We sell home electronics and want a companion robot with a screen for a face, for families and for older people living alone.
It should talk, listen, show expressions, make video calls and move about the home by itself.

1. Volume: 2,000 a year.
2. Touch screen of at least 9 inches diagonal, its centre 650 to 850 mm above the floor, so that a seated adult or a child looks straight at it.
3. Under 1 m tall with the head in any position, and at most 500 mm wide over the arms.
4. At most 18 kg, so that an adult can lift it over a step.
5. Drives forward at 0.5 m/s on level hard floors and short carpet, turns on the spot, and can leave a corner in any direction without turning first.
6. Stops before obstacles and stair edges, and doesn't tip over when it stops.
7. The head turns at least 75° to each side and looks at least 20° up and 5° down. It mustn't drop when the power goes off.
8. Two arms for gestures only, with no gripping. Each swings from hanging to overhead at 60°/s or more, and presses with no more than 10 N at its tip.
9. Children will force the arms and head by hand, with the power on or off. Nothing may break, and the robot must still know where each joint stands.
10. No moving joint may trap a child's finger.
11. Runs 4 hours at an average of 30 W. It finds its floor dock and recharges there overnight. The dock supplies 19 V and 2 A; its contacts will be made to suit the robot.
12. Battery and main circuit boards can be reached from behind with a screwdriver, with head and arms left on.
13. Used in dry homes with dust, hair and pets.

The designer's answer:

**What a tall robot on a small base has to survive**

The screen height sets the robot's height, and the mass limit sets the loads: 18 kg is 177 N. In a hard stop two wheels can carry all of it, 88 N each. Braking straight toward one wheel puts about 103 N on it, a sixth more than the sums below use; their margins cover that. A push at the top of the head tips the robot over at about 17 to 32 N, depending on direction, so the neck sees little more than 30 N unless someone holds the base. The joints' real load is a child's hand, which no motor setting limits.

**Three wheels that go any way**

Two driven wheels and a castor can't leave a corner sideways. Four omni wheels can, and at the same radius their support edge lies 100 mm from the middle. But the fourth needs springing to stay on an uneven floor, and another drive. Three always stand firm, with an edge only 71 mm from the middle. I take three and pay for it in braking.

The bought 100 mm wheels stand 142 mm from the middle, 120° apart, two in front. At 100 rpm the rim runs at 0.52 m/s, which gives 0.52/cos 30° = 0.60 m/s forward. Accelerating 18 kg sideways at 1.5 m/s² takes 27 N, two thirds of it from one wheel: 18 N × 0.05 m = 0.9 N m. The planetary gearmotor is rated at 1.2 N m, and the rest goes to rolling resistance.

The wheel's load stays off the gearbox. A 10 mm steel axle runs in two 6900 bearings in a turned aluminium housing, and the motor's shaft floats in a D socket in its end. With 88 N on the outer roller row, the axle sees about 30 MPa where its flat starts. The 3 mm bracket sees 5.9 N m at its bend, over 68 mm of width, or 58 MPa. The bracket's S355 yields at 355 MPa. The axle turns under its load: with 103 N and a notch factor of 2 it sees 70 MPa, against about 150 in fatigue.

**Stopping before the stairs without falling on its face**

With the mass centre an estimated 307 mm up and 60 mm behind the front wheels' line, the robot tips forward at 9.81 × 60/307 = 1.9 m/s². The controller therefore ramps at 1.5 m/s². From 0.5 m/s that takes 0.25/3 = 83 mm, about 100 mm with sensor delay. Six rangers in the skirt look at the floor 260 mm from the middle, 140 mm ahead of the front wheels. Straight toward a wheel only 80 mm remain. From 0.4 m/s the robot would need about 70 of them, so speed there is held to 0.3 m/s, which stops in 0.09/3 = 30 mm, about 45 mm with delay. Seven infrared boards behind the dark band watch for obstacles and the dock. The 820 g battery lies on the chassis to keep the mass low.

A jammed wheel or a bump keeps to no ramp. Stopped dead from 0.5 m/s, the robot has 0.5²/2 = 0.125 J for each kilogram, and 0.06 J lifts the mass centre over the front wheels' line. So three acetal glides hang from the chassis between the wheels, 145 mm from the middle. To pass over them the centre must rise 15 mm, which takes 0.15 J. They end 10 mm off the floor, to clear short carpet. The robot then leans 8° at most, short of the 11° from which it wouldn't fall back on its wheels. The dock goes between the rear two, which leave it 227 mm.

**A steel frame, so the skin can come off**

Shells that carry load would save the frame, but then the back couldn't be removed with the head on. So a 4 mm chassis, four channel posts, two shelves and a deck carry everything. At 2,000 a year they are laser-cut, and all but the chassis bent, without stamping dies. The shells are moulded in ABS, because that forms screw wells, lap joints and the speaker grille along with the wall. The rear shell ends under the collar and at the middle of the shoulder openings, so it draws straight back.

**Joints that give way to a child**

A current limit protects nothing when the power is off: a 131:1 gearbox hardly turns backward, and a worm doesn't turn at all. Stronger gears only pass the load on. So each arm and head joint has a sintered pinion that slips on a steel tolerance ring at 0.9 N m. The 2:1 gear pair makes that 1.8 N m at the joint, between 1.5 and 2.1. The ring's two seats are brought to size after sintering, because the slip torque depends on its squeeze. At 2.1 N m the 60-tooth acetal gear carries 70 N, about 21 MPa at the tooth root, a third of acetal's yield strength.

The angle sensors sit after the slip. At the shoulders the magnet is on the shaft. At pan and tilt it is on the pinion, which makes less than one turn over the whole range.

**Flippers**

A flipper taken as 0.3 kg, with its middle 63 mm from the shaft, needs 0.19 N m; the drive is rated at 0.5. At its limit of 0.8 N m, with the flipper's own weight added, the tip presses with (0.8 + 0.19)/0.174 = 5.7 N. The motor's 32 rpm becomes 96°/s. The shaft runs in two 6802 bearings in a PBT housing, which takes up hardly any moisture, so the bored seats keep their press.

The gap between flipper and body is narrowest with the arm hanging. Set 20 mm further in, the flipper would leave 6 mm there and could catch a finger, so it stands off by 26 mm. A 41 mm hub bridges the gap and still fills the shoulder opening.

**Neck and head**

Pan turns on a hollow aluminium post in two 6805 bearings. Bringing 0.03 kg m² to 60°/s in 0.2 s takes 0.16 N m, against 0.6 rated. The 16 mm bore passes the head cable and the tilt drive's two leads, which twist by 85° either way.

Tilt must hold 2 kg. With its centre taken 40 mm ahead of the axis that is 0.8 N m, against 1.0 rated. A spur drive would need a brake; a self-locking worm doesn't. The lowest slip torque, 1.5 N m, still holds the head. At 16 rpm and 2:1 the head tilts at 48°/s.

The head's underside is a barrel about the tilt axis, 3 mm clear of a dish in the neck ring. Two wings on the yoke close the head's neck slot from inside.

**Power, boards and leads**

The pack holds 14.4 V × 10.4 Ah = 150 Wh. The power and drive boards share the lower shelf, and the joint board sits in the chest. Display, computer, cameras, speaker, motors, bearings and wheels are bought. Leads cross the chassis in eight grommets, and the trunk to the joint board rises beside a rear post.

**Building it and opening it again**

Wheel units, battery, posts, skirt and glides go on the chassis first, then strip, band and dome, then the shelves. The deck arrives with its shoulder and pan drives fitted. Front shell, collar, neck and head follow, then the flippers, and the rear shell and hatch last. For service, six screws free the rear shell. Four more free the battery's strap, and the pack comes out between the rear posts.

**Check against the brief**

The added boards under 6, the stops, hubs, shafts and grips as 9 asks for them and the new chin and guards under 10 aren't in the model below yet; it can't be released without all of them. The parts for talk, expressions and calls are there; their software, and that for finding its way, must still be written and tested.

1. Volume: met; no process here needs more than 2,000 a year.
2. Screen: met, 10.1 inches, centre at 736 mm.
3. Size: met, 852 mm level, about 885 mm looking fully up, 464 mm wide.
4. Mass: planned at 15 kg, and the pieces add up to an estimated 16 kg; to be weighed.
5. Driving: 0.5 m/s forward is met on paper, and it moves in any direction and turns on the spot; carpet to be tested.
6. Stopping: missed for obstacles at the sides, the rest to be tested. The margins are thin, 1.5 against 1.9 m/s², and about 35 mm toward a wheel. On each side 93° lie between two obstacle boards, enough to miss a chair leg; boards must be added there. At about 11° of slope it tips forward onto its front glide. The glides must be tried on carpet too. Within the skirt they only raise the pull at the head that tips it from 11 to about 15 N at 16 kg, least between the front glide and a front wheel; a child can pull harder, and the manual must warn of that.
7. Head: met, 85° each way, 25° up, 10° down, held by the worm through a ring that slips at no less than 1.5 N m at the joint, against the head's 0.8; worn rings must stay above that.
8. Arms: met, 45° back to 195° forward, 90°/s, 5.7 N.
9. Forcing by hand: missed at the head's end stops. Slip and sensing are provided; wear of the rings is to be tested. Before they slip, up to 1.05 N m reaches gearboxes rated at 0.4 and 0.6; their makers must confirm that they stand it. The slip guards only the joint's own direction, and only between the end stops: a head forced on past them loads the stops with the hand's full force. The stops, and the arms' hubs and shafts sideways, must be sized for that force with the base held. The robot mustn't be lifted by its head, so the frame needs two hand grips above the mass centre; how they pass the shells has to be worked out.
10. Fingers: missed under the chin and at the wheels. Motor and head weight together can squeeze there with (1.3 + 0.8)/0.105 = 20 N. The controller backs off when the current rises, and the head can be lifted by hand. The head's underside must be one round about the tilt axis as far as the chin, large enough to clear the screen, with the neck ring 3 mm from it; the head may have to sit higher, and by how much has to be worked out. Beside the arms the gap narrows from about 40 mm with the arm forward to 26 mm with it hanging, which leaves a finger free. Before and behind each wheel the skirt leaves 7 to 10 mm, where a finger from below can be drawn in; it needs guards there.
11. Energy: 150 Wh/30 W = 5 hours, met on paper with a new pack; at 80% of its capacity just 4. Charging takes 5.2 hours plus the taper with the robot asleep; to be tested. The dock still needs an infrared beacon, to be agreed with the buyer.
12. Service: met; the joint board's screws need a short driver, with 100 mm of room under the deck.
13. Dust and hair: covers close the wheel bearings and close-fitting hubs fill the shoulder openings; to be tested.

design.py (build123d, millimetres) builds the pieces and their assembly, and ends with product, the parts list, where each made piece names the folder of its shop programs. Its other words: bodies: what moves as one, the first standing still; joins: how the copies of a body hold; joints: a tree, each at 0 in the pose drawn; couples: gears, screws, belts and cables; rolls: how it runs on the floor; cables: drawn only; order: each copy with the way it comes from, and how far; show: about six seconds of the product at work; along: threaded on before the wire is fixed; yearly: how many are made in a year; spec: the ratings, loads, sizes and flows of such a product; drives: what moves each axis; tools: tool points with their payload. Part 1 of 4:

FILE: design.py
"""Screen-face companion robot: three omni wheels, two flippers, and a head that pans and tilts."""

import functools
import math
from bisect import bisect
from itertools import accumulate

from build123d import *


PAN = 6
SWING = {1: 54, -1: 168}  # the flippers at +x and -x, forward from hanging

# Mouldings, sheet and screws
WALL = 3
THIN_WALL = 2.5
DRAFT = 1
SEAM = 0.2
PANE = 1.5  # windows and their recesses
SHEET, PLATE = 2, 3
PCB = 1.6
M3, M3_CLEAR, M4, M4_CLEAR = 3, 3.4, 4, 4.5
PILOT, BOSS, TAPPING_CLEAR = 2.3, 6, 3.2  # for 2.9 thread-forming screws
BIG_PILOT, BIG_BOSS = 3.3, 8.4  # for 4.2 thread-forming screws
WELL, WELL_WALL = 9, 2  # sunk bosses for M4 pan heads
STANDOFF_HOLE, NUT_HOLE = 4.2, 5.4  # for self-clinching M3 standoffs and M4 nuts

# Base
BASE_R = 189
SKIRT_FLOOR, SKIRT_FLAT_R, SKIRT_TOP = 27, 118, 80
SKIRT_SIDE = [(150, 28.5), (170, 35.5), (182.5, 50), (187.5, 66), (BASE_R, SKIRT_TOP)]
BAND_R, BAND_BOTTOM, BAND_TOP, BAND_RISE, BAND_LEAN = 188, 92, 113, 10, 0.2
LAP, BAND_TONGUE, BAND_BUTT = 3, (1.4, 2), 1
RING_PLAY = 1.5  # between the skirt and the strip's tongue; six ribs centre it
DOME_FLANGE = 27
CREASE_Z, CREASE_RISE = 148, 22
FLOOR_WINDOW_W, FLOOR_WINDOW_R, FLOOR_WINDOW_TOP = 18, 158, 54
FLOOR_ANGLES = (-56, -124, -4, 184, 64, 116)  # one on each side of every wheel
FLOOR_EYE_Z, FLOOR_OPENING, FLOOR_PAD = 47, (165, 15.2, 52.5), 2  # the opening's start, width and top; the flat behind the eye
SKIRT_WELLS = [(138, 16), (138, 44), (138, 136), (138, 164), (150, 256), (150, 284)]  # radius and angle
DOME_WELLS = [(s * x, y) for x, y in ((139, 8), (74, 103), (52, -109)) for s in (1, -1)]
CONTACT_X, CONTACT_Y, CONTACT_Z = 56, 52, 39
CONTACT_W, CONTACT_T = 8, 0.4
GLIDE_D, GLIDE_R, GLIDE_GAP = 24, 145, 10  # the gap is to the floor

# Wheel units; lengths along an axle count from the middle of the base
WHEEL_ANGLES = (-30, 90, 210)
WHEEL_R, WHEEL_W, WHEEL_AT = 50, 42, 142
ROLLER_R, ROLLER_L, ROLLER_ROW, ROLLER_PIN = 10.5, 37, 10.5, 3
WHEEL_BAY = (117, 167, 54)  # from, to and half width
MOTOR_FACE, MOTOR_PCD, MOTOR_PILOT = 88, 28, 17
MOTOR_SHAFT, MOTOR_FLAT = 6, 2.5
AXLE_D, AXLE_FLAT, AXLE_COLLAR_D, AXLE_FLOAT = 10, 4, 13, 0.15  # the motor's shaft floats in its socket by so much
AXLE_START, AXLE_SEATS, AXLE_END = 91.5, (92, 114.8), 157.5  # where the axle and its two bearings begin
HOUSING_D, HOUSING_END, HOUSING_MOUTH, HOUSING_SPIGOT, COVER_T = 36, 121, 15, 0.7, 1
BRACKET_HOLES = [(r, s * 27) for r in (67, 77) for s in (1, -1)]
BEARINGS = {"6900": (10, 22, 6, 13.8), "6802": (15, 24, 5, 17.9), "6805": (25, 37, 7, 28.8), "F6801": (12, 21, 5, 14.9)}  # bore, outside, width, inner ring

# Frame
CHASSIS_Z, CHASSIS_R, CHASSIS_T = 76, 174, 4
CHASSIS_TOP = CHASSIS_Z + CHASSIS_T
POST_X, POST_Y, POST_W, POST_LEG, POST_TAB, POST_SCREW = 60, 70, 30, 15, 22, (13, 5)
SHELF_Z, SHELF_END, SHELF_FLANGE = (230, 425), 118, 20
DECK_Z, DECK_END, DECK_SIDE = 540, 112, 120
DECK_TOP = DECK_Z + SHEET
SHELL_SCREW_X, FLANGE_SCREW = 38, 11
BATTERY, PAD, PAD_FREE = (150, 72, 40), 3.4, 5  # the foam as squeezed and as cut
BATTERY_Y = 22  # it lies lengthwise, and comes out between the rear posts, over the dome and under the lower shelf
CLAMP_HOLES = [(s * 10, t * 52) for s in (1, -1) for t in (1, -1)]

# Boards
MAIN_BOARD, MAIN_HOLES, MAIN_STANDOFF = (86, 76), (78, 68), 10
LONG_BOARD, LONG_HOLES = (86, 104), (78, 96)
DRIVE_BOARD_Y, POWER_BOARD_Y = -42, 52
ANGLE_BOARD, ANGLE_HOLES, ANGLE_STANDOFF = (48, 22), 40, 22
INFRARED_BOARD, INFRARED_HOLES, INFRARED_PILOT = (26, 18), [(-8.5, 4.2), (-8.5, -4.2)], 5.4
RANGER, RANGER_WEB, MICROPHONE = (2.5, 4.5, 1), 1, (4.8, 3.85, 1.25)  # the packages, and the wall between the ranger's laser and its receiver
BOOT_GAP, BOOT_SQUEEZE = 6.2, 0.3  # from a board to the window or wall that its boot seals on
HOOD_BACK, HOOD_HALF, HOOD_TOP, HOOD_WALL, HOOD_TUNNEL = 1.2, 9.2, 12.5, 1.2, 6.4
HOOD_EYE = HOOD_HALF - HOOD_WALL - HOOD_TUNNEL / 2
OBSTACLE_BOARD, OBSTACLE_HOLES, OBSTACLE_R, OBSTACLE_STANDOFF = (24, 32), 24, 160, 20
OBSTACLE_ANGLES = (30, 150, 243, 270, 297, 62, 118)
BROW_OUTLINE, BROW_BOSS_X = [(-93, -11), (93, -11), (93, 4), (70, 12), (-70, 12), (-93, 4)], 62
CAMERA, CAMERA_HOLES = (59, 16), 52
CHIN_BOARD, CHIN_BOSS_X = (96, 14), 13
FACE_BOARD_Y = -108
COMPUTER, COMPUTER_HOLES, COMPUTER_Z = (100, 72), (92, 64), 28

# Sockets on the boards, and ways for the cables
POWER_SOCKETS = {"battery": (-27, 18), "thermistor": (-13, 19), "dock": (-34, 33), "switch": (11, 18), "drive": (0, -45), "joints": (36, -14)}
DRIVE_SOCKETS = {"power": (0, 5), "motors": [(21, 32), (0, 32), (-21, 32)], "floor": [(26, -33), (-26, -33), (38, 8), (-38, 8), (38, 22), (-38, 22)],
                 "obstacle": [(38, -5), (-38, -5), (-12.5, -33), (0, -33), (12.5, -33), (38, -17), (-38, -17)]}
JOINT_SOCKETS = {"power": (14, 31), "head": (0, 3), "presence": (0.5, -33), "speaker": (12, -33), "motors": [(38, 0), (-38, 0), (-10, 32), (-20, 3)],
                 "angles": [(38, -13), (-38, -13), (-24, 32), (19, 3)], "infrared": [(-12.5, -33), (25, -33), (-26.5, -33)]}
ANGLE_SOCKET, INFRARED_SOCKET, OBSTACLE_SOCKET, BROW_SOCKET, CHIN_SOCKET = (0, -7.5), (9.5, 0), (-8, 0), (-14, -4), (-29, 0)
COMPUTER_SOCKETS, COMPUTER_SOCKET = [(x, y) for y in (31, -31) for x in (-24, 0, 24)], (16, 6, 6)
WHEEL_LEAD_HOLE, FLOOR_LEAD_HOLES, SPEAKER_LEAD = (52, -10), [(s * x, y) for x, y in ((63, -92), (100, 0), (94, 50)) for s in (1, -1)], 32
GROMMET = (14, 18, 21, 1.5)  # bore, groove, lip and its thickness
CABLE_BEND = 3.3  # diameters

# Barrel: height, half width, half depth and fullness
TORSO = [(140, 154, 131, 2.3), (152, 158, 133, 2.3), (175, 162, 137, 2.3), (245, 166, 145, 2.35), (340, 169, 150, 2.4), (440, 168, 150, 2.4),
         (490, 165, 149, 2.4), (524, 162, 146, 2.35), (545, 158, 139, 2.3), (562, 151, 129, 2.25), (576, 140, 117, 2.15), (590, 122, 101, 2.1)]
TORSO_TOP = 588
PRESENCE_Z, PRESENCE_D = 450, 14
RANGE_Z, RANGE_D = 400, 22
GRILLE_Z, GRILLE_D, GRILLE_PITCH, GRILLE_HOLE = 326, 90, 3.8, 2.3
BELLY_Z, BELLY, BELLY_EYE_X = 239, (121, 20), 38
CHEST_BOARD_Y, BELLY_PAD_Y, BOOT_HOLE = -136, -140, 11
SPEAKER_D, SPEAKER_Y, SPEAKER_RIM, SPEAKER_SCREW, GASKET = 100, -137, 3, 41, 1.4
HATCH_Z, HATCH, HATCH_SCREW = 316, (120, 116), 51
SWITCH_Z, SWITCH_Y = 400, 143

# Collar and neck
COLLAR_EDGE = [(0, 583), (15, 579), (30, 564), (45, 542), (60, 529), (75, 525), (90, 524)]  # angle from the side and height
COLLAR_BACK = [(0, 583), (15, 582.5), (30, 580), (45, 576), (60, 571.5), (75, 567), (90, 565)]  # the rear shell slides out below it
SHELL_GAP = (1.3, 0.6)  # under and over the rear shell
COLLAR_LIFT = [(0, 4.3), (0.07, 4.6), (0.14, 4.3), (0.23, 3), (0.36, 2.8), (0.56, 2.8), (0.76, 2.8), (0.92, 2.9)]  # share of the way up, and height over the barrel
COLLAR_R, COLLAR_TOP, COLLAR_BORE = 122, 593.5, 101
COLLAR_SCREWS = [(s * 104, t * 27) for s in (1, -1) for t in (1, -1)]
BOW_Z, BOW, BOW_Y, BOW_PEG = 582, (28, 20, 6), -126, 8
NECK_R, NECK_BOTTOM, NECK_TOP, NECK_GAP = 113, 595.5, 604, 3
TOWER_D, YOKE_Z, SPIGOT_D = 38, 606, 18  # the post's spigot centres the yoke and guards the cables

# Head, from the tilt axis: y, half width, top, bottom, arch of the top, of the bottom and of the sides, upper and lower corner radius
TILT_Z = 718
HEAD = [(-106, 124, 132, -91, 30, 17, 1.5, 10, 26), (-90, 128, 132.3, -100.5, 29.5, 19, 3, 15, 28), (-65, 132.5, 132.7, -115.5, 29, 23, 5.5, 21, 30),
        (-35, 135.5, 133.2, -128.5, 28.5, 27, 7.5, 26, 30), (-10, 136.6, 133.7, -133.2, 28.2, 28, 8.2, 29, 30), (8, 137, 134, -134, 28, 28, 8.5, 30, 30)]
HEAD_WALL = 2.8
FACE_BACK, HEAD_SEAM = HEAD[0][0], HEAD[-1][0]
FACE_FRONT, FACE_CROWN = -122, 1200
SCREEN, SCREEN_Z, SCREEN_R, SCREEN_BEVEL, GLASS_Y = (217, 135), 18, 12, 9, -110.5
DISPLAY, DISPLAY_PLAY, SCREEN_MARGIN = (229, 149, 5), 0.3, 0.6  # 10.1 inch module, its play in the seat, and the margin round its lit area
DISPLAY_RIBS = [(s * x, SCREEN_Z + t * DISPLAY[1] / 2, 90) for x, t in ((97, 1), (60, -1)) for s in (1, -1)] + [(s * DISPLAY[0] / 2, SCREEN_Z + t * 45, 0) for s in (1, -1) for t in (1, -1)]
BROW_D, LAMP_D, BROW_Z, BROW_END_Z, BROW_END_X = 13, 16, 110, 106, 85
BROW_EYES = [(-BROW_END_X, BROW_END_Z), (-39, BROW_Z), (13, BROW_Z), (39, BROW_Z)]
BROW_SLOT, BROW_PINHOLES = (98, 20), [(-25, BROW_Z + 5), (-25, BROW_Z - 5)]
RECESS, BROW_RIM, CHIN_RIM = 0.8, 18, 9  # the depth of the brow's slot and of the countersinks round the other windows, and their diameters
CHIN_DOT_Z, CHIN_DOT_D, CHIN_PINHOLES = -74, 5, [(-41, -78), (41, -78), (0, -85)]
FACE_SCREWS = [(s * x, z) for x, z in ((105, 99), (76, -70)) for s in (1, -1)]
NECK_SLOT = (21, -46, 78)  # half width, front and rear end; the ends meet the neck's tower and stop the tilt
CHEEK_X, CHEEK_REAR, CHEEK_SCREW_X, CHEEK_FRONT_SCREW, CHEEK_REAR_SCREW = 66, 72, 78, 38, 18
CARRIER_Y = FACE_BACK + WALL

# Flippers, from the middle of the edge band
SHOULDER_Z, FLIPPER_X = 492, 205
FLIPPER_BUTT, FLIPPER_TIP, FLIPPER_HALF, FLIPPER_EGG = 48, 174, 62, 0.22
EDGE_W, EDGE_WALL, COVER_CROWN, INNER_CROWN = 12, 2, 21, 5
FLIPPER_SCREWS = [(38, -12), (-38, -12), (0, -135)]
FLIPPER_RIBS, RIB_DEPTH = [(270, 128), (250, 118), (290, 118), (15, 48), (165, 48), (65, 42), (115, 42)], 6  # angle and reach
HUB_D, HUB_L, HUB_SEAT, HUB_SCREW_R, HUB_CROSS = 37, 41, 8, 13, 6.5

# Joint drives; heights count from the outer face of the plate that carries the motor
MODULE, WHEEL_TEETH, PINION_TEETH, BACKLASH = 1, 60, 30, 0.25
CENTRES = MODULE * (WHEEL_TEETH + PINION_TEETH) / 2
TEETH_FROM, TEETH_TO, WEB_FROM, WEB_TO = 4, 12, 7, 9.5
MAGNET, MAGNET_SEAT, MAGNET_TOP = (8, 2.5), 0.5, 17  # it stands clear of the steel, which would short its field
PINION_HUB, PINION_TOP = 17, MAGNET_TOP - MAGNET[1] + MAGNET_SEAT
SLIP_RING, SLIP_FLANGE, SLIP_TOP = (10.5, 12, 6), 1.5, 12.3  # the tolerance ring's shaft, bore and width; its hub's flange and top
RETAINER, PINION_FOOT = (6.6, 10, 0.25, 0.25), 2.5  # the push-in ring's bore, flat, strip and the lean of its teeth; the pinion's lower end
GEARBOX_OFFSET, GEARBOX_PCD = 7, 31
WORM_HOLES = [(x, s * 9) for x in (-9, 24) for s in (1, -1)]
STOP_R, STOP_W, STOP_HEAD, OVERRUN = 39.5, 20, 7, 0.5  # the pan's stop finger meets a screw's head so many degrees past the range; the play at its flat comes on top
PAN_RANGE, TILT_RANGE, SWING_RANGE = 85, (-10, 25), (-45, 195)
SHOULDER_HOUSING_L, SHOULDER_SCREW_R, PAN_HOUSING_L, PAN_SCREW_R = 28, 20, 32, 30
HOUSING_FLANGE = -12.5
SHAFT_D, SHAFT_FLAT, SHAFT_HEAD, SHAFT_END = 12, 4.6, (17.5, 2), 74
GEAR_HUB_D, GEAR_TOP = 17.6, 12.5
TILT_COLLAR = TEETH_FROM + TEETH_TO - GEAR_TOP  # the tilt's gear lies the other way up
WAVE, WAVE_FITTED = (12.3, 17.5, 0.2), 0.5  # bore, outside and strip of the washer that takes up the stack's tolerance, 0.25 either way
POST_D, POST_BORE, POST_KEY_D, POST_KEY_FLAT, POST_PCD = 32, 16, 30, 12.8, 24
POST_FOOT, POST_TOP, POST_PLAY = -38, YOKE_Z - DECK_TOP, 0.5  # the head's weight takes up the play at the circlip
DOWEL, DOWEL_SEAT, DOWEL_CLEAR = (3, 10), 6, 3.1
YOKE_X, YOKE_BASE, SHROUD = 32, 19, (20, 60, {-1: 30, 1: 38}, 38)  # shroud: half width, flat, length of the front and the rear wing, and their angle
BEARING_FLANGE, SEAT, SLIP = (23, 1.1), 0.006, 0.01  # by which a pressed seat is over size (k5), and a sliding one under (g6)
PRESS = {"6802": 0.06, "6805": 0.09}  # by which a moulded housing is bored under size
TIE_Z, TIE_PITCH = 672, 9  # the head cable is tied to the yoke's idle leg

X, Y, Z = Vector(1, 0, 0), Vector(0, 1, 0), Vector(0, 0, 1)
BELOW = (Align.CENTER, Align.CENTER, Align.MAX)
ABOVE = (Align.CENTER, Align.CENTER, Align.MIN)


def polar(r, angle, z=0):
    return Vector(r * math.cos(math.radians(angle)), r * math.sin(math.radians(angle)), z)


def slope(angle):
    return math.tan(math.radians(angle))


def corners(size):
    return [(s * size[0] / 2, t * size[1] / 2) for s in (1, -1) for t in (1, -1)]


def on_circle(r, count, first=45):
    return [tuple(polar(r, first + k * 360 / count))[:2] for k in range(count)]


def facing(at, way, across=None):
    """A place whose z points along way."""
    return Location(Plane(at, x_dir=across, z_dir=way))


def spot(place, *at):
    return (place * Pos(*at)).position


def across_y(y):
    """The upright plane at y, with x to the right and z up; it faces the front."""
    return Plane.XZ.offset(-y)


def rod(at, way, d, length, draft=0):
    """A round solid, d across at its start; with draft it widens along its way."""
    plane = Plane(at, z_dir=way)
    return Solid.make_cone(d / 2, d / 2 + length * slope(draft), length, plane) if draft else Solid.make_cylinder(d / 2, length, plane)


def pilot(at, way, length, d=PILOT):
    """The cored hole for a thread-forming screw, from its mouth inward."""
    return rod(at, way, d + 0.15, length, -0.6)


def well_bore(at, way, length):
    """The room for an M4 screw and its driver in a sunk boss whose floor stands on at."""
    return rod(Vector(at) + way * WALL, way, WELL, length, 0.6).fuse(rod(Vector(at) - way, way, M4_CLEAR, WALL + 2))


def well_wall(at, way, length):
    return rod(at, way, WELL + 2 * WELL_WALL, length, 0.6)


def tapered(plane, size, radius, length, draft):
    """A rounded block on the plane that widens along its normal."""
    grow = length * slope(draft)
    with BuildPart() as block:
        for at, more in ((0, 0), (length, grow)):
            with BuildSketch(plane.offset(at)):
                RectangleRounded(size[0] + 2 * more, size[1] + 2 * more, radius + more)
        loft(ruled=True)
    return block.part


def turned(points, axis=Axis.Z):
    """A solid of revolution from (radius, height) corners."""
    return Solid.revolve(Face(Wire.make_polygon([(r, 0, z) for r, z in points])), 360, axis)


def between(rows, x):
    """The row at x, on curves that pass through the given rows and never overshoot them."""
    rates = [[(q - p) / (b[0] - a[0]) for p, q in zip(a, b)] for a, b in zip(rows, rows[1:])]
    slopes = [rates[0], *([2 * p * q / (p + q) if p * q > 0 else 0 for p, q in zip(a, b)] for a, b in zip(rates, rates[1:])), rates[-1]]
    k = min(max(bisect([row[0] for row in rows], x) - 1, 0), len(rows) - 2)
    h = rows[k + 1][0] - rows[k][0]
    t = (x - rows[k][0]) / h
    return [(1 + 2 * t) * (1 - t) ** 2 * a + t * (1 - t) ** 2 * h * p + t * t * (3 - 2 * t) * b + t * t * (t - 1) * h * q
            for a, b, p, q in zip(rows[k], rows[k + 1], slopes[k], slopes[k + 1])][1:]


def shares(points):
    """How far along a run each of its points lies, from 0 to 1."""
    lengths = list(accumulate(((b - a).length for a, b in zip(points, points[1:])), initial=0))
    return [length / lengths[-1] for length in lengths]


def ringed(section, count=48, capped=False):
    """A solid whose section changes round the Z axis. section(angle) lists runs of points; each run ends where the next begins."""
    sections = [section(90 + k * 360 / count) for k in range(count)]
    runs = [[Wire([Edge.make_spline([s[i][j] for s in sections], periodic=True, parameters=list(range(count + 1)))]) for j in range(len(run))]
            for i, run in enumerate(sections[0])]
    faces = [Face.make_surface_from_curves(*[ring.edge() for ring in run]) if len(run) == 2 else Shell.make_loft(run).face() for run in runs]
    solid = Solid(Shell(faces + ([Face(runs[0][0]), Face(runs[-1][-1])] if capped else [])))
    return solid.fix() if solid.volume > 0 else Solid(solid.wrapped.Complemented()).fix()


def straight(*points):
    """Straight runs from point to point."""
    return [list(pair) for pair in zip(points, points[1:])]


def bend(centre, start, end, width, t=SHEET):
    """A bend in sheet about centre, from the direction start to end; its inside radius is the thickness."""
    axis = start.cross(end).normalized()
    section = Face(Wire.make_polygon([Vector(centre) + start * r + axis * w for r, w in ((t, -width / 2), (2 * t, -width / 2), (2 * t, width / 2), (t, width / 2))]))
    return Solid.revolve(section, start.get_angle(end), Axis(centre, axis))


# ---------------------------------------------------------------- Skin


@functools.cache
def torso_row(z, inset):
    a, b, n = between(TORSO, z)
    (a0, b0, _), (a1, b1, _) = between(TORSO, z - 2), between(TORSO, z + 2)
    return a - inset * math.hypot(1, (a1 - a0) / 4), b - inset * math.hypot(1, (b1 - b0) / 4), n


def torso_point(z, angle, inset=0):
    """A point on the barrel, or inset under its skin. Both halves lean in from the side seams for draft."""
    a, b, n = torso_row(z, inset)
    way = polar(1, angle)
    p = way * (abs(way.X / a) ** n + abs(way.Y / b) ** n) ** (-1 / n)
    return Vector(p.X * (1 - slope(1.5) * abs(p.Y) / a), p.Y, z)


def torso_y(x, z):
    """How far the barrel stands from its middle plane there."""
    a, b, n = torso_row(z, 0)
    return b * (1 - abs(x / a) ** n) ** (1 / n)


TORSO_LEVELS = [*range(140, 500, 20), *range(500, 591, 10)]


@functools.cache
def torso_half(side, inset=0, past=0):
    """The solid front (-1) or rear (1) half of the barrel; it reaches past the seam by so much."""
    sections = []
    for z in TORSO_LEVELS:
        points = [torso_point(z, side * k * 7.5, inset) for k in range(25)]
        if past:
            points = [points[0] + Vector(past * slope(1.5), -side * past), *points[1:-1], points[-1] + Vector(-past * slope(1.5), -side * past)]
        steps = [-past / 20, *range(1, 24), 24 + past / 20]
        sections.append(Wire([Edge.make_spline(points, parameters=steps), Edge.make_line(points[-1], points[0])]))
    return Solid.make_loft(sections)


def torso_layer(side, z0, z1, outer, inner):
    """A patch of the barrel's wall, between two depths under its skin."""
    sections = []
    for k in range(5):
        near, far = ([torso_point(z0 + (z1 - z0) * k / 4, side * angle, inset) for angle in range(55, 126, 5)] for inset in (outer, inner))
        sections.append(Wire([Edge.make_spline(near), Edge.make_line(near[-1], far[-1]), Edge.make_spline(far[::-1]), Edge.make_line(far[0], near[0])]))
    return Solid.make_loft(sections)


def crease(y):
    """The height at which the barrel meets the dome."""
    return CREASE_Z + CREASE_RISE * (y / 135) ** 2 + abs(y) * slope(DRAFT)


def band_radius(z):
    return BAND_R - (z - BAND_BOTTOM) * BAND_LEAN


def band_top(x):
    return BAND_TOP + BAND_RISE * (x / BAND_R) ** 2


def skirt_side():
    return Edge.make_spline([(r, z) for r, z in [(SKIRT_FLAT_R, SKIRT_FLOOR), *SKIRT_SIDE]], tangents=[X, polar(1, 87)])


@functools.cache
def skirt_body(inset=0, above=0):
    """The solid bowl of the skirt, or what lies inset under its skin."""
    side = skirt_side()
    points = [side @ (k / 12) + Z.cross(side % (k / 12)) * inset for k in range(13)]
    top = Vector(points[-1].X + above * slope(3), SKIRT_TOP + above)
    with BuildPart() as bowl:
        with BuildSketch(Plane.XZ):
            with BuildLine():
                Spline(*points[:-1], top, tangents=[X, polar(1, 87)])
                Polyline(top, (0, top.Y), (0, points[0].Y), points[0])
            make_face()
        revolve(axis=Axis.Z)
    return bowl.part.rotate(Axis.Z, 30)


def floor_window_room(gap):
    """The block within which a floor window lies, about the +X axis."""
    with BuildPart() as room:
        for z, more in ((FLOOR_WINDOW_TOP - gap, 0), (SKIRT_FLOOR, 1)):
            with BuildSketch(Plane.XY.offset(z)):
                with Locations((FLOOR_WINDOW_R + gap + 20, 0)):
                    RectangleRounded(40 + 2 * more, FLOOR_WINDOW_W - 2 * gap + 2 * more, 2)
        loft(ruled=True)
    return room.part


def floor_eye():
    """The place on the skirt's skin, about the +X axis, from which a floor sensor looks out and down; its x runs up the skirt."""
    side = skirt_side()
    t = min((k / 1000 for k in range(1000)), key=lambda t: abs((side @ t).Y - FLOOR_EYE_Z))
    at, way = side @ t, side % t
    return facing((at.X, 0, at.Y), (way.Y, 0, -way.X), (way.X, 0, way.Y))


FLOOR_EYE = floor_eye()


def floor_opening(grow=0):
    start, width, top = FLOOR_OPENING
    return tapered(Plane((start + 20, 0, top + grow), x_dir=X, z_dir=-Z), (40 + 2 * grow, width + 2 * grow), 2 + grow, 30, DRAFT)


def make_skirt():
    inner, outer, half = WHEEL_BAY
    floor = SKIRT_FLOOR + 1
    with BuildPart() as skirt:
        add(skirt_body())
        add(skirt_body(WALL, 1), mode=Mode.SUBTRACT)
        wells = [polar(r, angle, CHASSIS_Z) for r, angle in SKIRT_WELLS]
        bosses = [Vector(s * CONTACT_X, CONTACT_Y, CONTACT_Z) for s in (1, -1)]
        pillars = [well_wall(at, -Z, CHASSIS_Z - floor) for at in wells] + [rod(at, -Z, BOSS, at.Z - floor, 0.6) for at in bosses]
        pillars += [rod((x, y, SKIRT_TOP - 0.5), -Z, 2 * (RING_PLAY - SEAM), 20, 0.6) for x, y in on_circle(BASE_R - WALL, 6, 0)]
        add(Compound(pillars).intersect(skirt_body(WALL / 2)))
        add([well_bore(at, -Z, CHASSIS_Z) for at in wells] + [pilot(at, -Z, at.Z - floor - 2) for at in bosses], mode=Mode.SUBTRACT)
        bay = tapered(Plane(((inner + outer) / 2, 0, 60), x_dir=X, z_dir=-Z), (outer - inner, 2 * half), 12, 40, DRAFT)
        add([bay.rotate(Axis.Z, angle) for angle in WHEEL_ANGLES], mode=Mode.SUBTRACT)
        for angle in FLOOR_ANGLES:
            add(floor_window_room(0).rotate(Axis.Z, angle) - skirt_body(PANE + 0.1), mode=Mode.SUBTRACT)
        add([floor_opening().rotate(Axis.Z, angle) for angle in FLOOR_ANGLES], mode=Mode.SUBTRACT)
        add([rod((x, y, SKIRT_FLOOR - 1), Z, GLIDE_D + 2, 30) for x, y in GLIDES], mode=Mode.SUBTRACT)
        with BuildSketch(Plane.XY.offset(SKIRT_FLOOR)):  # the charging contacts' slots
            with Locations((CONTACT_X, CONTACT_Y + 33), (-CONTACT_X, CONTACT_Y + 33)):
                RectangleRounded(CONTACT_W + 2, 32, 1)
        extrude(amount=WALL + 1, both=True, mode=Mode.SUBTRACT)
    return skirt.part


def make_floor_window():
    """Built about its eye, looking along +Z. Its back has a flat for the sensor's boot and two bosses for the board."""
    local, face = FLOOR_EYE.inverse(), -FLOOR_PAD - BOOT_GAP
    with BuildPart() as window:
        add((floor_window_room(SEAM) & skirt_body()).moved(local))
        add(skirt_body(PANE).moved(local), mode=Mode.SUBTRACT)
        back = [rod((x, y, face), Z, BOSS, -face, 0.6) for x, y in INFRARED_HOLES] + [tapered(Plane.XY.offset(-FLOOR_PAD), (8, 10), 2, FLOOR_PAD, 5)]
        add(Compound(back) & skirt_body(PANE / 2).moved(local))
        add([pilot((x, y, face), Z, INFRARED_PILOT) for x, y in INFRARED_HOLES], mode=Mode.SUBTRACT)
    return window.part


def make_base_strip():
    top, lip, tongue = BAND_BOTTOM, BAND_R - WALL - SEAM, BASE_R - WALL - RING_PLAY
    groove, floor = lip + BAND_TONGUE[0] + 2 * SEAM, top - BAND_TONGUE[1] - SEAM
    with BuildPart() as strip:
        with BuildSketch(Plane.XZ):
            Polygon((BASE_R, SKIRT_TOP), (BAND_R + 0.5, top - 0.6), (BAND_R, top), (groove, top), (groove - 0.1, floor), (lip + 0.1, floor), (lip, top), (lip - LAP * BAND_LEAN, top + LAP),
                    (lip - 2.2, top + LAP), (lip - 1.9, SKIRT_TOP - LAP), (tongue - 0.5, SKIRT_TOP - LAP), (tongue, SKIRT_TOP - 1), (tongue + 0.1, floor - 3.3),
                    (BASE_R - 2.7, floor - 3.3), (BASE_R - THIN_WALL, SKIRT_TOP), align=None)
        revolve(axis=Axis.Z)
    return strip.part


def band_body(inset=0, drop=0):
    """The cone of the sensor band."""
    low, high = BAND_BOTTOM - drop, BAND_TOP + 2 * BAND_RISE
    return turned([(0, low), (band_radius(low) - inset, low), (band_radius(high) - inset, high), (0, high)])


def make_sensor_band():
    with BuildPart() as band:
        add(band_body())
        add(band_body(WALL, 1), mode=Mode.SUBTRACT)
        r, (width, depth) = BAND_R - WALL, BAND_TONGUE
        add(turned([(r, BAND_BOTTOM), (r + 0.1, BAND_BOTTOM - depth), (r + width - 0.1, BAND_BOTTOM - depth), (r + width, BAND_BOTTOM)]))
        with BuildSketch(across_y(-BAND_BUTT / 2)):
            with BuildLine():
                edge = Spline([(x, band_top(x)) for x in range(-200, 201, 50)])
                Polyline(edge @ 1, (200, 0), (-200, 0), edge @ 0)
            make_face()
        extrude(amount=200, mode=Mode.INTERSECT)
    return band.part


def hood_tunnels():
    return [Solid.make_box(60, HOOD_TUNNEL, HOOD_TOP - HOOD_WALL - PCB, Plane((HOOD_BACK + HOOD_WALL, s * HOOD_EYE - HOOD_TUNNEL / 2, PCB))) for s in (1, -1)]


HOOD_SILL = OBSTACLE_BOARD[0] / 2 + SEAM


def make_obstacle_hood():
    """Stands on its board. One tunnel takes the emitter and one the receiver, and both seal on the band, so that neither sees the other."""
    with BuildPart() as hood:
        with Locations((HOOD_BACK, 0, PCB)):
            Box(30, 2 * HOOD_HALF, HOOD_TOP - PCB, align=(Align.MIN, Align.CENTER, Align.MIN))
        with Locations((HOOD_SILL, 0, PCB)):
            Box(20, 2 * HOOD_HALF, HOOD_WALL, align=(Align.MIN, Align.CENTER, Align.MAX))
        add(band_body(WALL - BOOT_SQUEEZE).rotate(Axis.Z, 90).moved(Pos(-OBSTACLE_R, 0, -CHASSIS_Z - OBSTACLE_STANDOFF)), mode=Mode.INTERSECT)
        add(hood_tunnels(), mode=Mode.SUBTRACT)
    return hood.part


def dome_curve(angle, inset=0):
    """The dome's section from the band up to the crease, or inset under its skin."""
    out = polar(1, angle)
    z = band_top((BAND_R - 5) * out.X) + 0.1
    foot = polar(band_radius(z), angle, z)
    z = crease(torso_point(CREASE_Z + CREASE_RISE * out.Y ** 2, angle).Y)
    top = torso_point(z, angle) - Z * 2 * SEAM
    knee = Vector(foot.X + (top.X - foot.X) * 0.3, foot.Y + (top.Y - foot.Y) * 0.3, foot.Z + (top.Z - foot.Z) * 0.56)
    points = []
    for t in (0, 0.25, 0.5, 0.75, 1):
        way = ((knee - foot) * (1 - t) + (top - knee) * t).normalized()
        shift = out * (-1 / way.Z) if t == 0 else out * -way.Z + Z * way.dot(out)
        points.append(foot * (1 - t) ** 2 + knee * 2 * t * (1 - t) + top * t * t + shift * inset)
    return points


def dome_section(angle):
    inward = polar(-1, angle)
    outer, inner = dome_curve(angle), dome_curve(angle, WALL)
    lip, foot = outer[-1] + inward * (WALL + 1), inner[0]
    lip = Vector(lip.X, lip.Y, crease(lip.Y) - 2 * SEAM)
    rim = lip + inward * (DOME_FLANGE - WALL - 1)
    inner[-1] = lip - inward * 1.6 - Z * WALL
    inner[0] = foot + (inner[1] - foot).normalized() * 3 + inward * 1.6
    tongue = foot + inward * SEAM
    return [outer, *straight(outer[-1], lip, lip + inward * 0.3 + Z * LAP, lip + inward * 1.8 + Z * LAP, lip + inward * 2, rim, rim - Z * WALL, inner[-1]),
            inner[::-1], *straight(inner[0], tongue + inward * 1.5 - Z * LAP, tongue + inward * 0.2 - Z * LAP, tongue, outer[0])]


def dome_well_top(x, y):
    return dome_curve(math.degrees(math.atan2(y, x)))[-1].Z + 1


DOME_GATE = dome_curve(90)[-1] + Vector(0, -14, LAP)  # a boss for the sprue


def make_base_dome():
    with BuildPart() as dome:
        add(ringed(dome_section))
        add(rod(DOME_GATE, -Z, BOSS, LAP + 2, DRAFT))
        add([well_wall((x, y, CHASSIS_TOP), Z, dome_well_top(x, y) - CHASSIS_TOP) for x, y in DOME_WELLS])
        add([well_bore((x, y, CHASSIS_TOP), Z, 110) for x, y in DOME_WELLS], mode=Mode.SUBTRACT)
    return dome.part


def seam_strip(outer, inner, y0, y1, low=150):
    """The tongue, or its rebate, along both side seams of the barrel."""
    strips = []
    for angle in (0, 180):
        near, far = ([torso_point(z, angle, inset) + Y * y0 for z in range(low, 581, 10)] for inset in (outer, inner))
        edges = [Edge.make_spline(near), Edge.make_line(near[-1], far[-1]), Edge.make_spline(far[::-1]), Edge.make_line(far[0], near[0])]
        strips.append(Solid.extrude(Face(Wire(edges)), Y * (y1 - y0)))
    return strips


def barrel_shell(side, lift=0):
    """The plain wall of a half of the barrel, trimmed at the crease and under the collar."""
    with BuildPart() as shell:
        add(torso_half(side))
        with BuildSketch(Plane.YZ):
            with BuildLine():
                edge = Spline([(side * y, lift + (crease(y) if y > 0 else CREASE_Z + y * slope(DRAFT))) for y in range(-5, 161, 15)])
                Polyline(edge @ 1, (side * 160, TORSO_TOP - 160 * slope(DRAFT)), (side * -5, TORSO_TOP), edge @ 0)
            make_face()
        extrude(amount=200, both=True, mode=Mode.INTERSECT)
        add(torso_half(side, WALL, 2), mode=Mode.SUBTRACT)
    return shell.part


def hub_holes(side):
    """Half of each shoulder opening; its flanks are straight."""
    r = HUB_D / 2 + 1
    with BuildPart() as holes:
        with BuildSketch(Plane.YZ):
            with Locations((0, SHOULDER_Z)):
                Circle(r)
                with Locations((-side * 5, 0)):
                    Rectangle(10, 2 * r)
        extrude(amount=200, both=True)
        Box(280, 100, 2000, mode=Mode.SUBTRACT)
    return holes.part


def belly_slot(gap=0):
    return tapered(Plane((0, -130, BELLY_Z), x_dir=X, z_dir=-Y), (BELLY[0] - 2 * gap, BELLY[1] - 2 * gap), BELLY[1] / 2 - gap - 0.2, 20, DRAFT)


def shell_screws(side):
    """Where the barrel's halves bear on the flanges of the shelves and the deck."""
    levels = [(SHELF_END, z) for z in SHELF_Z] + [(DECK_END, DECK_Z)]
    return [Vector(s * SHELL_SCREW_X, side * y, z + SHEET / 2 + side * FLANGE_SCREW) for y, z in levels for s in (1, -1)]


def grille_holes():
    steps = [(k + 0.5) * GRILLE_PITCH for k in range(-12, 12)]
    return [(x, GRILLE_Z + z) for x in steps for z in steps if math.hypot(x, z) < GRILLE_D / 2 - 0.5]


def grille_pins():
    pin = Solid.extrude(Face(Wire.make_polygon([(x, 0, z) for x, z in on_circle(GRILLE_HOLE / 2, 6, 0)])), -Y * 25)  # six-sided
    return [pin.moved(Pos(x, WALL + 11 - torso_y(x, z), z)) for x, z in grille_holes()]


def grille_field():
    return rod((0, 0, GRILLE_Z), -Y, GRILLE_D + 2.5, 200)


def port_floor(z):
    return -torso_y(0, z) + PANE + 0.1


def infrared_place(window):
    """The place of an infrared board behind the back of its window."""
    return window * Pos(0, 0, -BOOT_GAP - PCB)


BELLY_EYES = [facing((s * BELLY_EYE_X, BELLY_PAD_Y, BELLY_Z), -Y, X * s) for s in (1, -1)]
CHEST_INFRARED = [infrared_place(eye) for eye in (facing((0, port_floor(RANGE_Z), RANGE_Z), -Y, -X), *BELLY_EYES)]
FLOOR_WINDOWS = [Rot(0, 0, angle) * FLOOR_EYE for angle in FLOOR_ANGLES]
FLOOR_INFRARED = [infrared_place(eye * Pos(0, 0, -FLOOR_PAD)) for eye in FLOOR_WINDOWS]
INFRARED_SCREWS = [spot(place, x, y, PCB) for place in CHEST_INFRARED for x, y in INFRARED_HOLES]
PRESENCE_SCREWS = [Vector(s * 12, CHEST_BOARD_Y, PRESENCE_Z) for s in (1, -1)]
SPEAKER_SCREWS = [Vector(x, SPEAKER_Y + SPEAKER_RIM, GRILLE_Z + z) for x, z in corners((2 * SPEAKER_SCREW,) * 2)]


def front_shell_blank():
    """The front shell, all but its grille."""
    def reach(at, short):
        return torso_y(at.X, at.Z) + at.Y - short

    with BuildPart() as shell:
        add(barrel_shell(-1))
        add(seam_strip(1.7, WALL - 0.1, -0.5, LAP, 160))
        add(hub_holes(-1), mode=Mode.SUBTRACT)
        baffle = (0, SPEAKER_Y - GASKET, GRILLE_Z)
        inside = [rod(baffle, -Y, SPEAKER_D - 2, 12, DRAFT) - rod(baffle, -Y, SPEAKER_D - 6, 12, -DRAFT)]
        inside += [rod(at, -Y, BIG_BOSS, reach(at, -3), 0.6) for at in shell_screws(-1)]
        inside += [rod(at, -Y, BOSS, reach(at, -1), 0.6) for at in INFRARED_SCREWS + PRESENCE_SCREWS + SPEAKER_SCREWS]
        add(Compound(inside) & torso_half(-1, WALL - 1))
        add([pilot(at, -Y, reach(at, WALL + 0.5), BIG_PILOT) for at in shell_screws(-1)], mode=Mode.SUBTRACT)
        add([pilot(at, -Y, reach(at, WALL)) for at in PRESENCE_SCREWS + SPEAKER_SCREWS] + [pilot(at, -Y, INFRARED_PILOT) for at in INFRARED_SCREWS], mode=Mode.SUBTRACT)
        add(rod((0, port_floor(RANGE_Z), RANGE_Z), -Y, RANGE_D + SEAM, 3, DRAFT) + rod((0, port_floor(RANGE_Z) + 3, RANGE_Z), -Y, BOOT_HOLE, 4), mode=Mode.SUBTRACT)
        add(rod((0, port_floor(PRESENCE_Z) + 3, PRESENCE_Z), -Y, PRESENCE_D + 2 * SEAM, 6, DRAFT), mode=Mode.SUBTRACT)
        add(belly_slot() & torso_layer(-1, BELLY_Z - 15, BELLY_Z + 15, -2, PANE + 0.1), mode=Mode.SUBTRACT)
        add([rod(eye.position + Y * 5, -Y, BOOT_HOLE, 15) for eye in BELLY_EYES], mode=Mode.SUBTRACT)
    return shell.part


def make_front_shell():
    blank, field = front_shell_blank(), grille_field()
    with BuildPart() as grille:
        add(blank & field)
        add(grille_pins(), mode=Mode.SUBTRACT)
    return (blank - field).fuse(grille.part, glue=True)


def hatch_block(gap=0):
    return tapered(Plane((0, 125, HATCH_Z), x_dir=X, z_dir=Y), (HATCH[0] - 2 * gap, HATCH[1] - 2 * gap), 14 - gap, 30, DRAFT)


def hatch_layer(outer, inner):
    return torso_layer(1, HATCH_Z - 70, HATCH_Z + 70, outer, inner)


HATCH_SCREWS = [Vector(0, round(torso_y(0, z) - 0.5, 1), z) for z in (HATCH_Z - HATCH_SCREW, HATCH_Z + HATCH_SCREW)]
SWITCH_PLANE = Plane((0, SWITCH_Y, SWITCH_Z), x_dir=X, z_dir=Y)


def hatch_opening():
    return tapered(Plane((0, 120, HATCH_Z), x_dir=X, z_dir=Y), (HATCH[0] - 14, HATCH[1] - 28), 8, 40, DRAFT)


def switch_pocket(wall=0):
    return tapered(SWITCH_PLANE.offset(-wall), (32 + 2 * wall, 26 + 2 * wall), 5 + wall, 12, 5)


def collar_border(angle):
    """The height of the collar's border."""
    rows = COLLAR_BACK if polar(1, angle).Y > 0 else COLLAR_EDGE
    return between([(-15, rows[1][1]), *rows, (105, rows[-2][1])], math.degrees(math.asin(abs(polar(1, angle).Y))))[0]


def collar_room():
    """What the collar covers of the barrel's back, seen from behind and with draft."""
    border = [torso_point(collar_border(angle) - SHELL_GAP[1], angle) for angle in range(15, 166, 15)]
    border = [Vector(p.X, -5, p.Z + (p.Y + 5) * slope(DRAFT)) for p in border]
    end, top = border[0] + X * 12, Z * 20
    ends = [end, Vector(-end.X, end.Y, end.Z)]
    edges = [Edge.make_spline([ends[0], *border, ends[1]]), *Wire.make_polygon([ends[1], ends[1] + top, ends[0] + top, ends[0]], close=False).edges()]
    return Solid.extrude(Face(Wire(edges)), (Y - Z * slope(DRAFT)) * 160)


def make_rear_shell():
    """It draws straight back with the collar and the head in place, and lays the battery, the three main boards and the joint drives open."""
    with BuildPart() as shell:
        add(barrel_shell(1, SHELL_GAP[0]))
        add(collar_room(), mode=Mode.SUBTRACT)
        add(seam_strip(1.4, WALL + 2, -1, LAP + 0.3), mode=Mode.SUBTRACT)
        add(hub_holes(1), mode=Mode.SUBTRACT)
        add(hatch_block(-3) & hatch_layer(WALL - 1, WALL + 1.4))
        inside = [well_wall(at, Y, 45) for at in shell_screws(1)] + [switch_pocket(2)] + [rod(at - Y * 12, Y, BOSS, 12, 0.6) for at in HATCH_SCREWS]
        add(Compound(inside) & torso_half(1, WALL - 0.6))
        add(hatch_block() & hatch_layer(-2, 2.1), mode=Mode.SUBTRACT)
        add([hatch_opening(), switch_pocket()], mode=Mode.SUBTRACT)
        add([well_bore(at, Y, 45) for at in shell_screws(1)] + [pilot(at, -Y, 13) for at in HATCH_SCREWS], mode=Mode.SUBTRACT)
        with BuildSketch(SWITCH_PLANE):  # panel cut-out of a KCD1 rocker switch
            Rectangle(19.2, 12.9)
        extrude(amount=4, both=True, mode=Mode.SUBTRACT)
    return shell.part


def make_hatch():
    with BuildPart() as hatch:
        add(hatch_block(0.4) & hatch_layer(0, 2.05))
        add([rod(at, Y, 7, 3, 5) + rod(at + Y, -Y, TAPPING_CLEAR, 5) for at in HATCH_SCREWS], mode=Mode.SUBTRACT)
        with BuildSketch(across_y(155)):  # air slots for the power board
            with Locations((0, HATCH_Z)):
                with GridLocations(24, 10, 3, 6):
                    SlotOverall(18, 3)
        extrude(amount=25, mode=Mode.SUBTRACT)
    return hatch.part


def make_belly_window():
    with BuildPart() as window:
        add(belly_slot(SEAM) & torso_layer(-1, BELLY_Z - 15, BELLY_Z + 15, 0, PANE))
        flats = Compound([rod(eye.position, -Y, BOOT_HOLE - 1, 5, 3) for eye in BELLY_EYES])  # for the sensors' boots
        add(flats & torso_layer(-1, BELLY_Z - 12, BELLY_Z + 12, PANE / 2, 6))
        eyes = Compound([rod((s * BELLY_EYE_X, -130, BELLY_Z), -Y, 13, 20, 2) for s in (1, -1)])
        add(eyes & torso_layer(-1, BELLY_Z - 12, BELLY_Z + 12, -1, 0.4), mode=Mode.SUBTRACT)
    return window.part


def pane(d):
    with BuildPart() as disc:
        Cylinder(d / 2, PANE, align=ABOVE)
    return disc.part


def lens(d, crown):
    with BuildPart() as cap:
        with BuildSketch(Plane.XZ):
            with BuildLine():
                Polyline((0, PANE + crown), (0, 0), (d / 2, 0), (d / 2 - 0.05, PANE))
                TangentArc((0, PANE + crown), (d / 2 - 0.05, PANE), tangent=(1, 0))
            make_face()
        revolve(axis=Axis.Z)
    return cap.part


def make_range_window():
    return pane(RANGE_D)


def make_brow_window():
    return pane(BROW_D)


def make_chin_window():
    return pane(CHIN_DOT_D)


def make_lamp_lens():
    return lens(LAMP_D, 1)


def collar_points(angle, share):
    """The collar's section from its border up to the neck: share 0 is its face, 1 its back."""
    out = polar(1, angle)
    low = collar_border(angle)
    high, top = low, TORSO_TOP + 0.5
    for _ in range(20):
        middle = (high + top) / 2
        high, top = (middle, top) if torso_point(middle, angle).dot(out) > COLLAR_R else (high, middle)
    points = []
    for t, lift in COLLAR_LIFT:
        z = low + (high - low) * t
        way = (torso_point(z + 0.5, angle) - torso_point(z - 0.5, angle)).normalized()
        lift = 2.8 + (lift - 2.8) * min((high - low) / 35, 1)
        points.append(torso_point(z, angle) + (out * way.Z - Z * way.dot(out)) * (lift + (0.6 - lift) * share))
    foot = points[-1]
    rise = COLLAR_TOP - 2.2 * share - foot.Z
    neck = [(1.7, 0.3), (2.7, 0.62), (4.6, 0.9), (8, 1)]
    return points + [polar(math.hypot(foot.X, foot.Y) - step, angle, foot.Z + rise * t) for step, t in neck]


def collar_curve(angle, share=0):
    """The same section, with its points spaced behind as they are in front."""
    points, front = collar_points(angle, share), collar_points(-angle if polar(1, angle).Y > 0 else angle, share)
    rows = [(t, *point) for t, point in zip(shares(points), points)]
    return [Vector(between(rows, t)) for t in shares(front)]


def collar_section(angle):
    face, back = collar_curve(angle), collar_curve(angle, 1)
    return [face, *straight(face[-1], polar(COLLAR_BORE, angle, face[-1].Z), polar(COLLAR_BORE, angle, back[-1].Z), back[-1]), back[::-1], [back[0], face[0]]]


BOW_PEGS = [Vector(s * BOW_PEG, BOW_Y, BOW_Z) for s in (1, -1)]
COLLAR_GATE = Vector(0, COLLAR_BORE + 4, COLLAR_TOP + 0.6)  # a boss for the sprue


def collar_body(share):
    """All that lies under the collar's face, or under a depth in its wall."""
    def section(angle):
        curve = collar_curve(angle, share)
        return [[Vector(curve[0].X, curve[0].Y, 500), curve[0]], curve]

    return ringed(section, capped=True)


def make_collar():
    with BuildPart() as collar:
        add(ringed(collar_section))
        seat = tapered(Plane((0, BOW_Y + 3.7, BOW_Z + 6), x_dir=X, z_dir=-Z), (BOW[0] - 5, 7), 1, 19, 0.6)
        add([seat - collar_body(0.5), rod(COLLAR_GATE, -Z, BOSS, 1.5, DRAFT)])
        add([well_wall((x, y, DECK_TOP), Z, COLLAR_TOP - 1 - DECK_TOP) for x, y in COLLAR_SCREWS])
        add([well_bore((x, y, DECK_TOP), Z, 60) for x, y in COLLAR_SCREWS], mode=Mode.SUBTRACT)
        add([rod(at - Y, Y, 2.6, 10) for at in BOW_PEGS], mode=Mode.SUBTRACT)
    return collar.part


def make_bow_tie():
    """Built on its back, looking along +Z."""
    w, h, depth = BOW
    with BuildPart() as bow:
        with BuildSketch():
            Polygon((-w / 2, -h / 2 - 2), (0, -3), (w / 2, -h / 2 - 2), (w / 2, h / 2 + 2), (0, 3), (-w / 2, h / 2 + 2), align=None)
            fillet(vertices(), 2.5)
        extrude(amount=depth - 2, taper=8)
        fillet(faces().sort_by(Axis.Z)[-1].edges(), 1.2)
        add(tapered(Plane.XY.offset(depth).reverse(), (6, 9), 2, depth, 5))
        add([rod((s * BOW_PEG, 0, 0), -Z, 2.5, 3.5) for s in (1, -1)])
        add(rod((0, 0, depth - 2.5), -Z, 3, depth, 3), mode=Mode.SUBTRACT)
    return bow.part


def head_outline(row, inset=0):
    """A section of the head, seen from the front."""
    _, half, top, bottom, brow, chin, bulge, upper, lower = row
    half, top, bottom = half - inset, top - inset, bottom + inset
    x, high, low = half - bulge, top - brow, bottom + chin
    with BuildSketch() as outline:
        with BuildLine():
            ThreePointArc((-x, high), (0, top), (x, high))
            ThreePointArc((x, high), (half, (high + low) / 2), (x, low))
            ThreePointArc((x, low), (0, bottom), (-x, low))
            ThreePointArc((-x, low), (-half, (high + low) / 2), (-x, high))
        make_face()
        fillet(outline.vertices().filter_by(lambda v: v.Y > 0), upper - inset)
        fillet(outline.vertices().filter_by(lambda v: v.Y < 0), lower - inset)
    return outline.face()


@functools.cache
def head_front(inset=0, past=0):
    rows = [*HEAD[:-1], (HEAD_SEAM + past, *HEAD[-1][1:])]
    rows[0] = (FACE_BACK + inset * WALL / HEAD_WALL, *between(HEAD, FACE_BACK + inset * WALL / HEAD_WALL))
    return Solid.make_loft([across_y(row[0]) * head_outline(row, inset).outer_wire() for row in rows])


@functools.cache
def head_barrel(inset=0):
    """The back and underside of the head: a barrel about the tilt axis."""
    upper = head_outline(HEAD[-1], inset - 0.2) & Face.make_rect(400, 200, Plane((0, 100, 0)))
    return Solid.revolve(across_y(0) * upper.face(), 360, Axis.X).rotate(Axis.X, 90)


def neck_slot(grow=0):
    half, front, rear = NECK_SLOT[0] + grow, NECK_SLOT[1] - grow, NECK_SLOT[2] + grow
    with BuildPart() as slot:
        with BuildSketch(Plane.XY.offset(-95)):
            Polygon((half, front), (half + 1, HEAD_SEAM), (half, rear), (-half, rear), (-half - 1, HEAD_SEAM), (-half, front), align=None)
            fillet(vertices().filter_by(lambda v: abs(v.Y - HEAD_SEAM) > 1), 5 + grow)
        extrude(amount=-70)
    return slot.part


def head_lap(outer, inner, length):
    """The tongue at the head's seam, or its rebate."""
    return Solid.extrude(across_y(HEAD_SEAM + 1) * (head_outline(HEAD[-1], outer) - head_outline(HEAD[-1], inner)).face(), -Y * (length + 1))


def make_head_front():
    with BuildPart() as shell:
        add(head_front())
        add(head_front(HEAD_WALL, 1), mode=Mode.SUBTRACT)
        add([head_lap(1.2, 6, 2.3), neck_slot()], mode=Mode.SUBTRACT)
        with BuildSketch(across_y(FACE_BACK)):  # openings for the display and the face's boards
            with Locations((0, SCREEN_Z)):
                RectangleRounded(DISPLAY[0] + 2.6, DISPLAY[1] + 2.6, 2)
            with Locations((0, BROW_Z - 8)):
                RectangleRounded(140, 34, 4)
            with Locations((0, CHIN_DOT_Z + 6)):
                RectangleRounded(78, 26, 4)
            with Locations(FACE_SCREWS):
                Circle(BOSS / 2 + 0.2)
        extrude(amount=WALL + 0.2, both=True, mode=Mode.SUBTRACT)
    return shell.part


HEAD_SCREWS = [Vector(x, CHEEK_REAR, z) for x, z in corners((2 * CHEEK_SCREW_X, 2 * CHEEK_REAR_SCREW))]

def make_head_rear():
    with BuildPart() as shell:
        add(head_barrel())
        add(head_barrel(WALL), mode=Mode.SUBTRACT)
        split(bisect_by=across_y(HEAD_SEAM), keep=Keep.BOTTOM)
        add(head_lap(1.4, 2.6, 2))
        add(Compound([well_wall(at, Y, 65) for at in HEAD_SCREWS]) & head_barrel(HEAD_WALL - 1))
        add([well_bore(at, Y, 65) for at in HEAD_SCREWS] + [neck_slot()], mode=Mode.SUBTRACT)
        with BuildSketch(across_y(140)):  # air slots for the computer
            with GridLocations(26, 9, 3, 7):
                SlotOverall(20, 3)
        extrude(amount=25, mode=Mode.SUBTRACT)
    return shell.part


FACE_CENTRE = Vector(0, FACE_FRONT + FACE_CROWN, SCREEN_Z)


def face_y(x, z):
    """The crowned front of the face plate."""
    return FACE_FRONT + FACE_CROWN - math.sqrt(FACE_CROWN ** 2 - x * x - (z - SCREEN_Z) ** 2)


def face_ball(inset):
    return Solid.make_sphere(FACE_CROWN - inset, Plane(FACE_CENTRE, x_dir=Y, z_dir=Z))


def face_body(inset=0, past=0):
    with BuildPart() as body:
        for y, lean in ((FACE_BACK + past, -past * slope(3)), (FACE_FRONT - 2, 18 * slope(3))):
            with BuildSketch(across_y(y)):
                add(head_outline(HEAD[0], inset + lean))
        loft(ruled=True)
        add(face_ball(inset), mode=Mode.INTERSECT)
    return body.part


def screen_bevel(wall=0):
    """The funnel from the face down to the glass; with wall, the plastic round it."""
    with BuildPart() as funnel:
        for y, more in ((GLASS_Y, SCREEN_MARGIN), (GLASS_Y - 1, SCREEN_MARGIN + 0.1), (FACE_FRONT - 2, SCREEN_BEVEL * 1.5)):
            with BuildSketch(across_y(y)):
                with Locations((0, SCREEN_Z)):
                    RectangleRounded(SCREEN[0] + 2 * (more + wall), SCREEN[1] + 2 * (more + wall), SCREEN_R + more + wall)
        loft(ruled=True)
    return funnel.part


def brow_floor(x, z):
    """The seat of a window in the face."""
    return round(face_y(x, z) + RECESS + PANE + 0.3, 1)


def window_rim(x, z, d, rim):
    """The countersink round a window, square to the face."""
    at, over = Vector(x, face_y(x, z), z), (rim - d) / 8
    out = (at - FACE_CENTRE).normalized()
    return Solid.make_cone(d / 2 - over, rim / 2 + over, 1.5 * RECESS, Plane(at - out * 1.25 * RECESS, x_dir=Z.cross(out), z_dir=out))


FACE_WINDOWS = [(x, z, BROW_D) for x, z in BROW_EYES] + [(BROW_END_X, BROW_END_Z, LAMP_D), (0, CHIN_DOT_Z, CHIN_DOT_D)]
CAMERA_X = (BROW_EYES[2][0] + BROW_EYES[3][0]) / 2
FACE_BOARD_SCREWS = [Vector(middle + s * x, FACE_BOARD_Y, z) for middle, x, z in ((0, BROW_BOSS_X, BROW_END_Z), (0, CHIN_BOSS_X, CHIN_DOT_Z), (CAMERA_X, CAMERA_HOLES / 2, BROW_Z)) for s in (1, -1)]
MICROPHONES = [(x, z + 0.5) for x, z in CHIN_PINHOLES[:2]]


def make_face_plate():
    with BuildPart() as face:
        add(face_body())
        fillet(faces().filter_by(GeomType.SPHERE)[0].edges(), 2.5)
        add(face_body(HEAD_WALL, 1), mode=Mode.SUBTRACT)
        bosses = [Vector(x, CARRIER_Y, z) for x, z in FACE_SCREWS] + FACE_BOARD_SCREWS
        inside = [screen_bevel(3.2)] + [rod(at, -Y, BOSS, 16, 0.6) for at in bosses] + [rod((x, brow_floor(x, z) + 2.4, z), -Y, d + 4.5, 7, DRAFT) for x, z, d in FACE_WINDOWS]
        inside += [rod((x, FACE_BOARD_Y - BOOT_GAP, z), -Y, 7, 3, 5) for x, z in MICROPHONES]  # flats for the boots
        inside += [tapered(Plane((x, FACE_BACK - 0.4, z), x_dir=(math.cos(math.radians(way)), 0, math.sin(math.radians(way))), z_dir=-Y), (15 if way == 0 else 10, 1.3), 0.3, 16, 0.6) for x, z, way in DISPLAY_RIBS]
        add(Compound(inside).intersect(face_body(HEAD_WALL / 2, 4)))
        add(screen_bevel(), mode=Mode.SUBTRACT)
        add(tapered(Plane((0, GLASS_Y, SCREEN_Z), x_dir=X, z_dir=Y), (DISPLAY[0] + 2 * DISPLAY_PLAY, DISPLAY[1] + 2 * DISPLAY_PLAY), 2, 6, 3), mode=Mode.SUBTRACT)  # leaves a ledge and a stop on each rib
        add(tapered(Plane((0, FACE_FRONT + 8, BROW_Z), x_dir=X, z_dir=-Y), BROW_SLOT, BROW_SLOT[1] / 2 - 0.2, 10, 2) - face_ball(RECESS), mode=Mode.SUBTRACT)
        add([rod((x, brow_floor(x, z), z), -Y, d + SEAM, 5, DRAFT) + rod((x, brow_floor(x, z) + 3, z), -Y, max(d - 4, 3), 4) for x, z, d in FACE_WINDOWS], mode=Mode.SUBTRACT)
        add([window_rim(x, z, d, BROW_RIM if z > 0 else CHIN_RIM) for x, z, d in FACE_WINDOWS if abs(x) == BROW_END_X or z < 0], mode=Mode.SUBTRACT)
        add([rod((x, face_y(x, z) + 4, z), -Y, 2.2, 6) for x, z in BROW_PINHOLES + CHIN_PINHOLES], mode=Mode.SUBTRACT)
        add([pilot(at, -Y, at.Y - face_y(at.X, at.Z) - 1.8 - RECESS * (at.Z == BROW_Z)) for at in bosses], mode=Mode.SUBTRACT)
    return face.part


def neck_dish(depth=0):
    """The room in which the head tilts, or a depth in the dish's wall."""
    return head_barrel(-NECK_GAP - depth).rotate(Axis.X, 180).moved(Pos(0, 0, TILT_Z))


def make_neck_ring():
    with BuildPart() as ring:
        with BuildSketch(Plane.XZ):
            Polygon((0, NECK_TOP), (NECK_R - 0.3, NECK_TOP), (NECK_R, NECK_BOTTOM), (NECK_R - 2.3, NECK_BOTTOM), (NECK_R - 2.6, NECK_TOP - 2.3), (0, NECK_TOP - 2.3), align=None)
            fillet(vertices().group_by(Axis.Y)[-1].sort_by(Axis.X)[-1], 2)
        revolve(axis=Axis.Z)
        add(neck_dish(2.3) & rod((0, 0, NECK_TOP - 1), -Z, 2 * NECK_R - 3, 40))
        add(neck_dish(), mode=Mode.SUBTRACT)
        add(rod((0, 0, YOKE_Z), -Z, TOWER_D - 1, YOKE_Z - TILT_Z + HEAD[-1][2] + NECK_GAP + 1, DRAFT))
        add(rod((0, 0, YOKE_Z - THIN_WALL), -Z, POST_D + SEAM, 40, DRAFT), mode=Mode.SUBTRACT)
        add(keyed_bore(POST_KEY_D + 0.1, POST_KEY_FLAT + 0.05, YOKE_Z - WALL, YOKE_Z), mode=Mode.SUBTRACT)  # its lip lies in a step of the post, outside the yoke's clamp
    return ring.part


def egg(angle, inset, z, size=1):
    """A point of the flipper's outline; size shrinks it about its middle."""
    way = polar(1, angle)
    half = (FLIPPER_BUTT + FLIPPER_TIP) / 2
    return Vector((FLIPPER_HALF - inset) * way.X * (1 + FLIPPER_EGG * way.Y * size) * size, FLIPPER_BUTT - half + (half - inset) * way.Y * size, z)
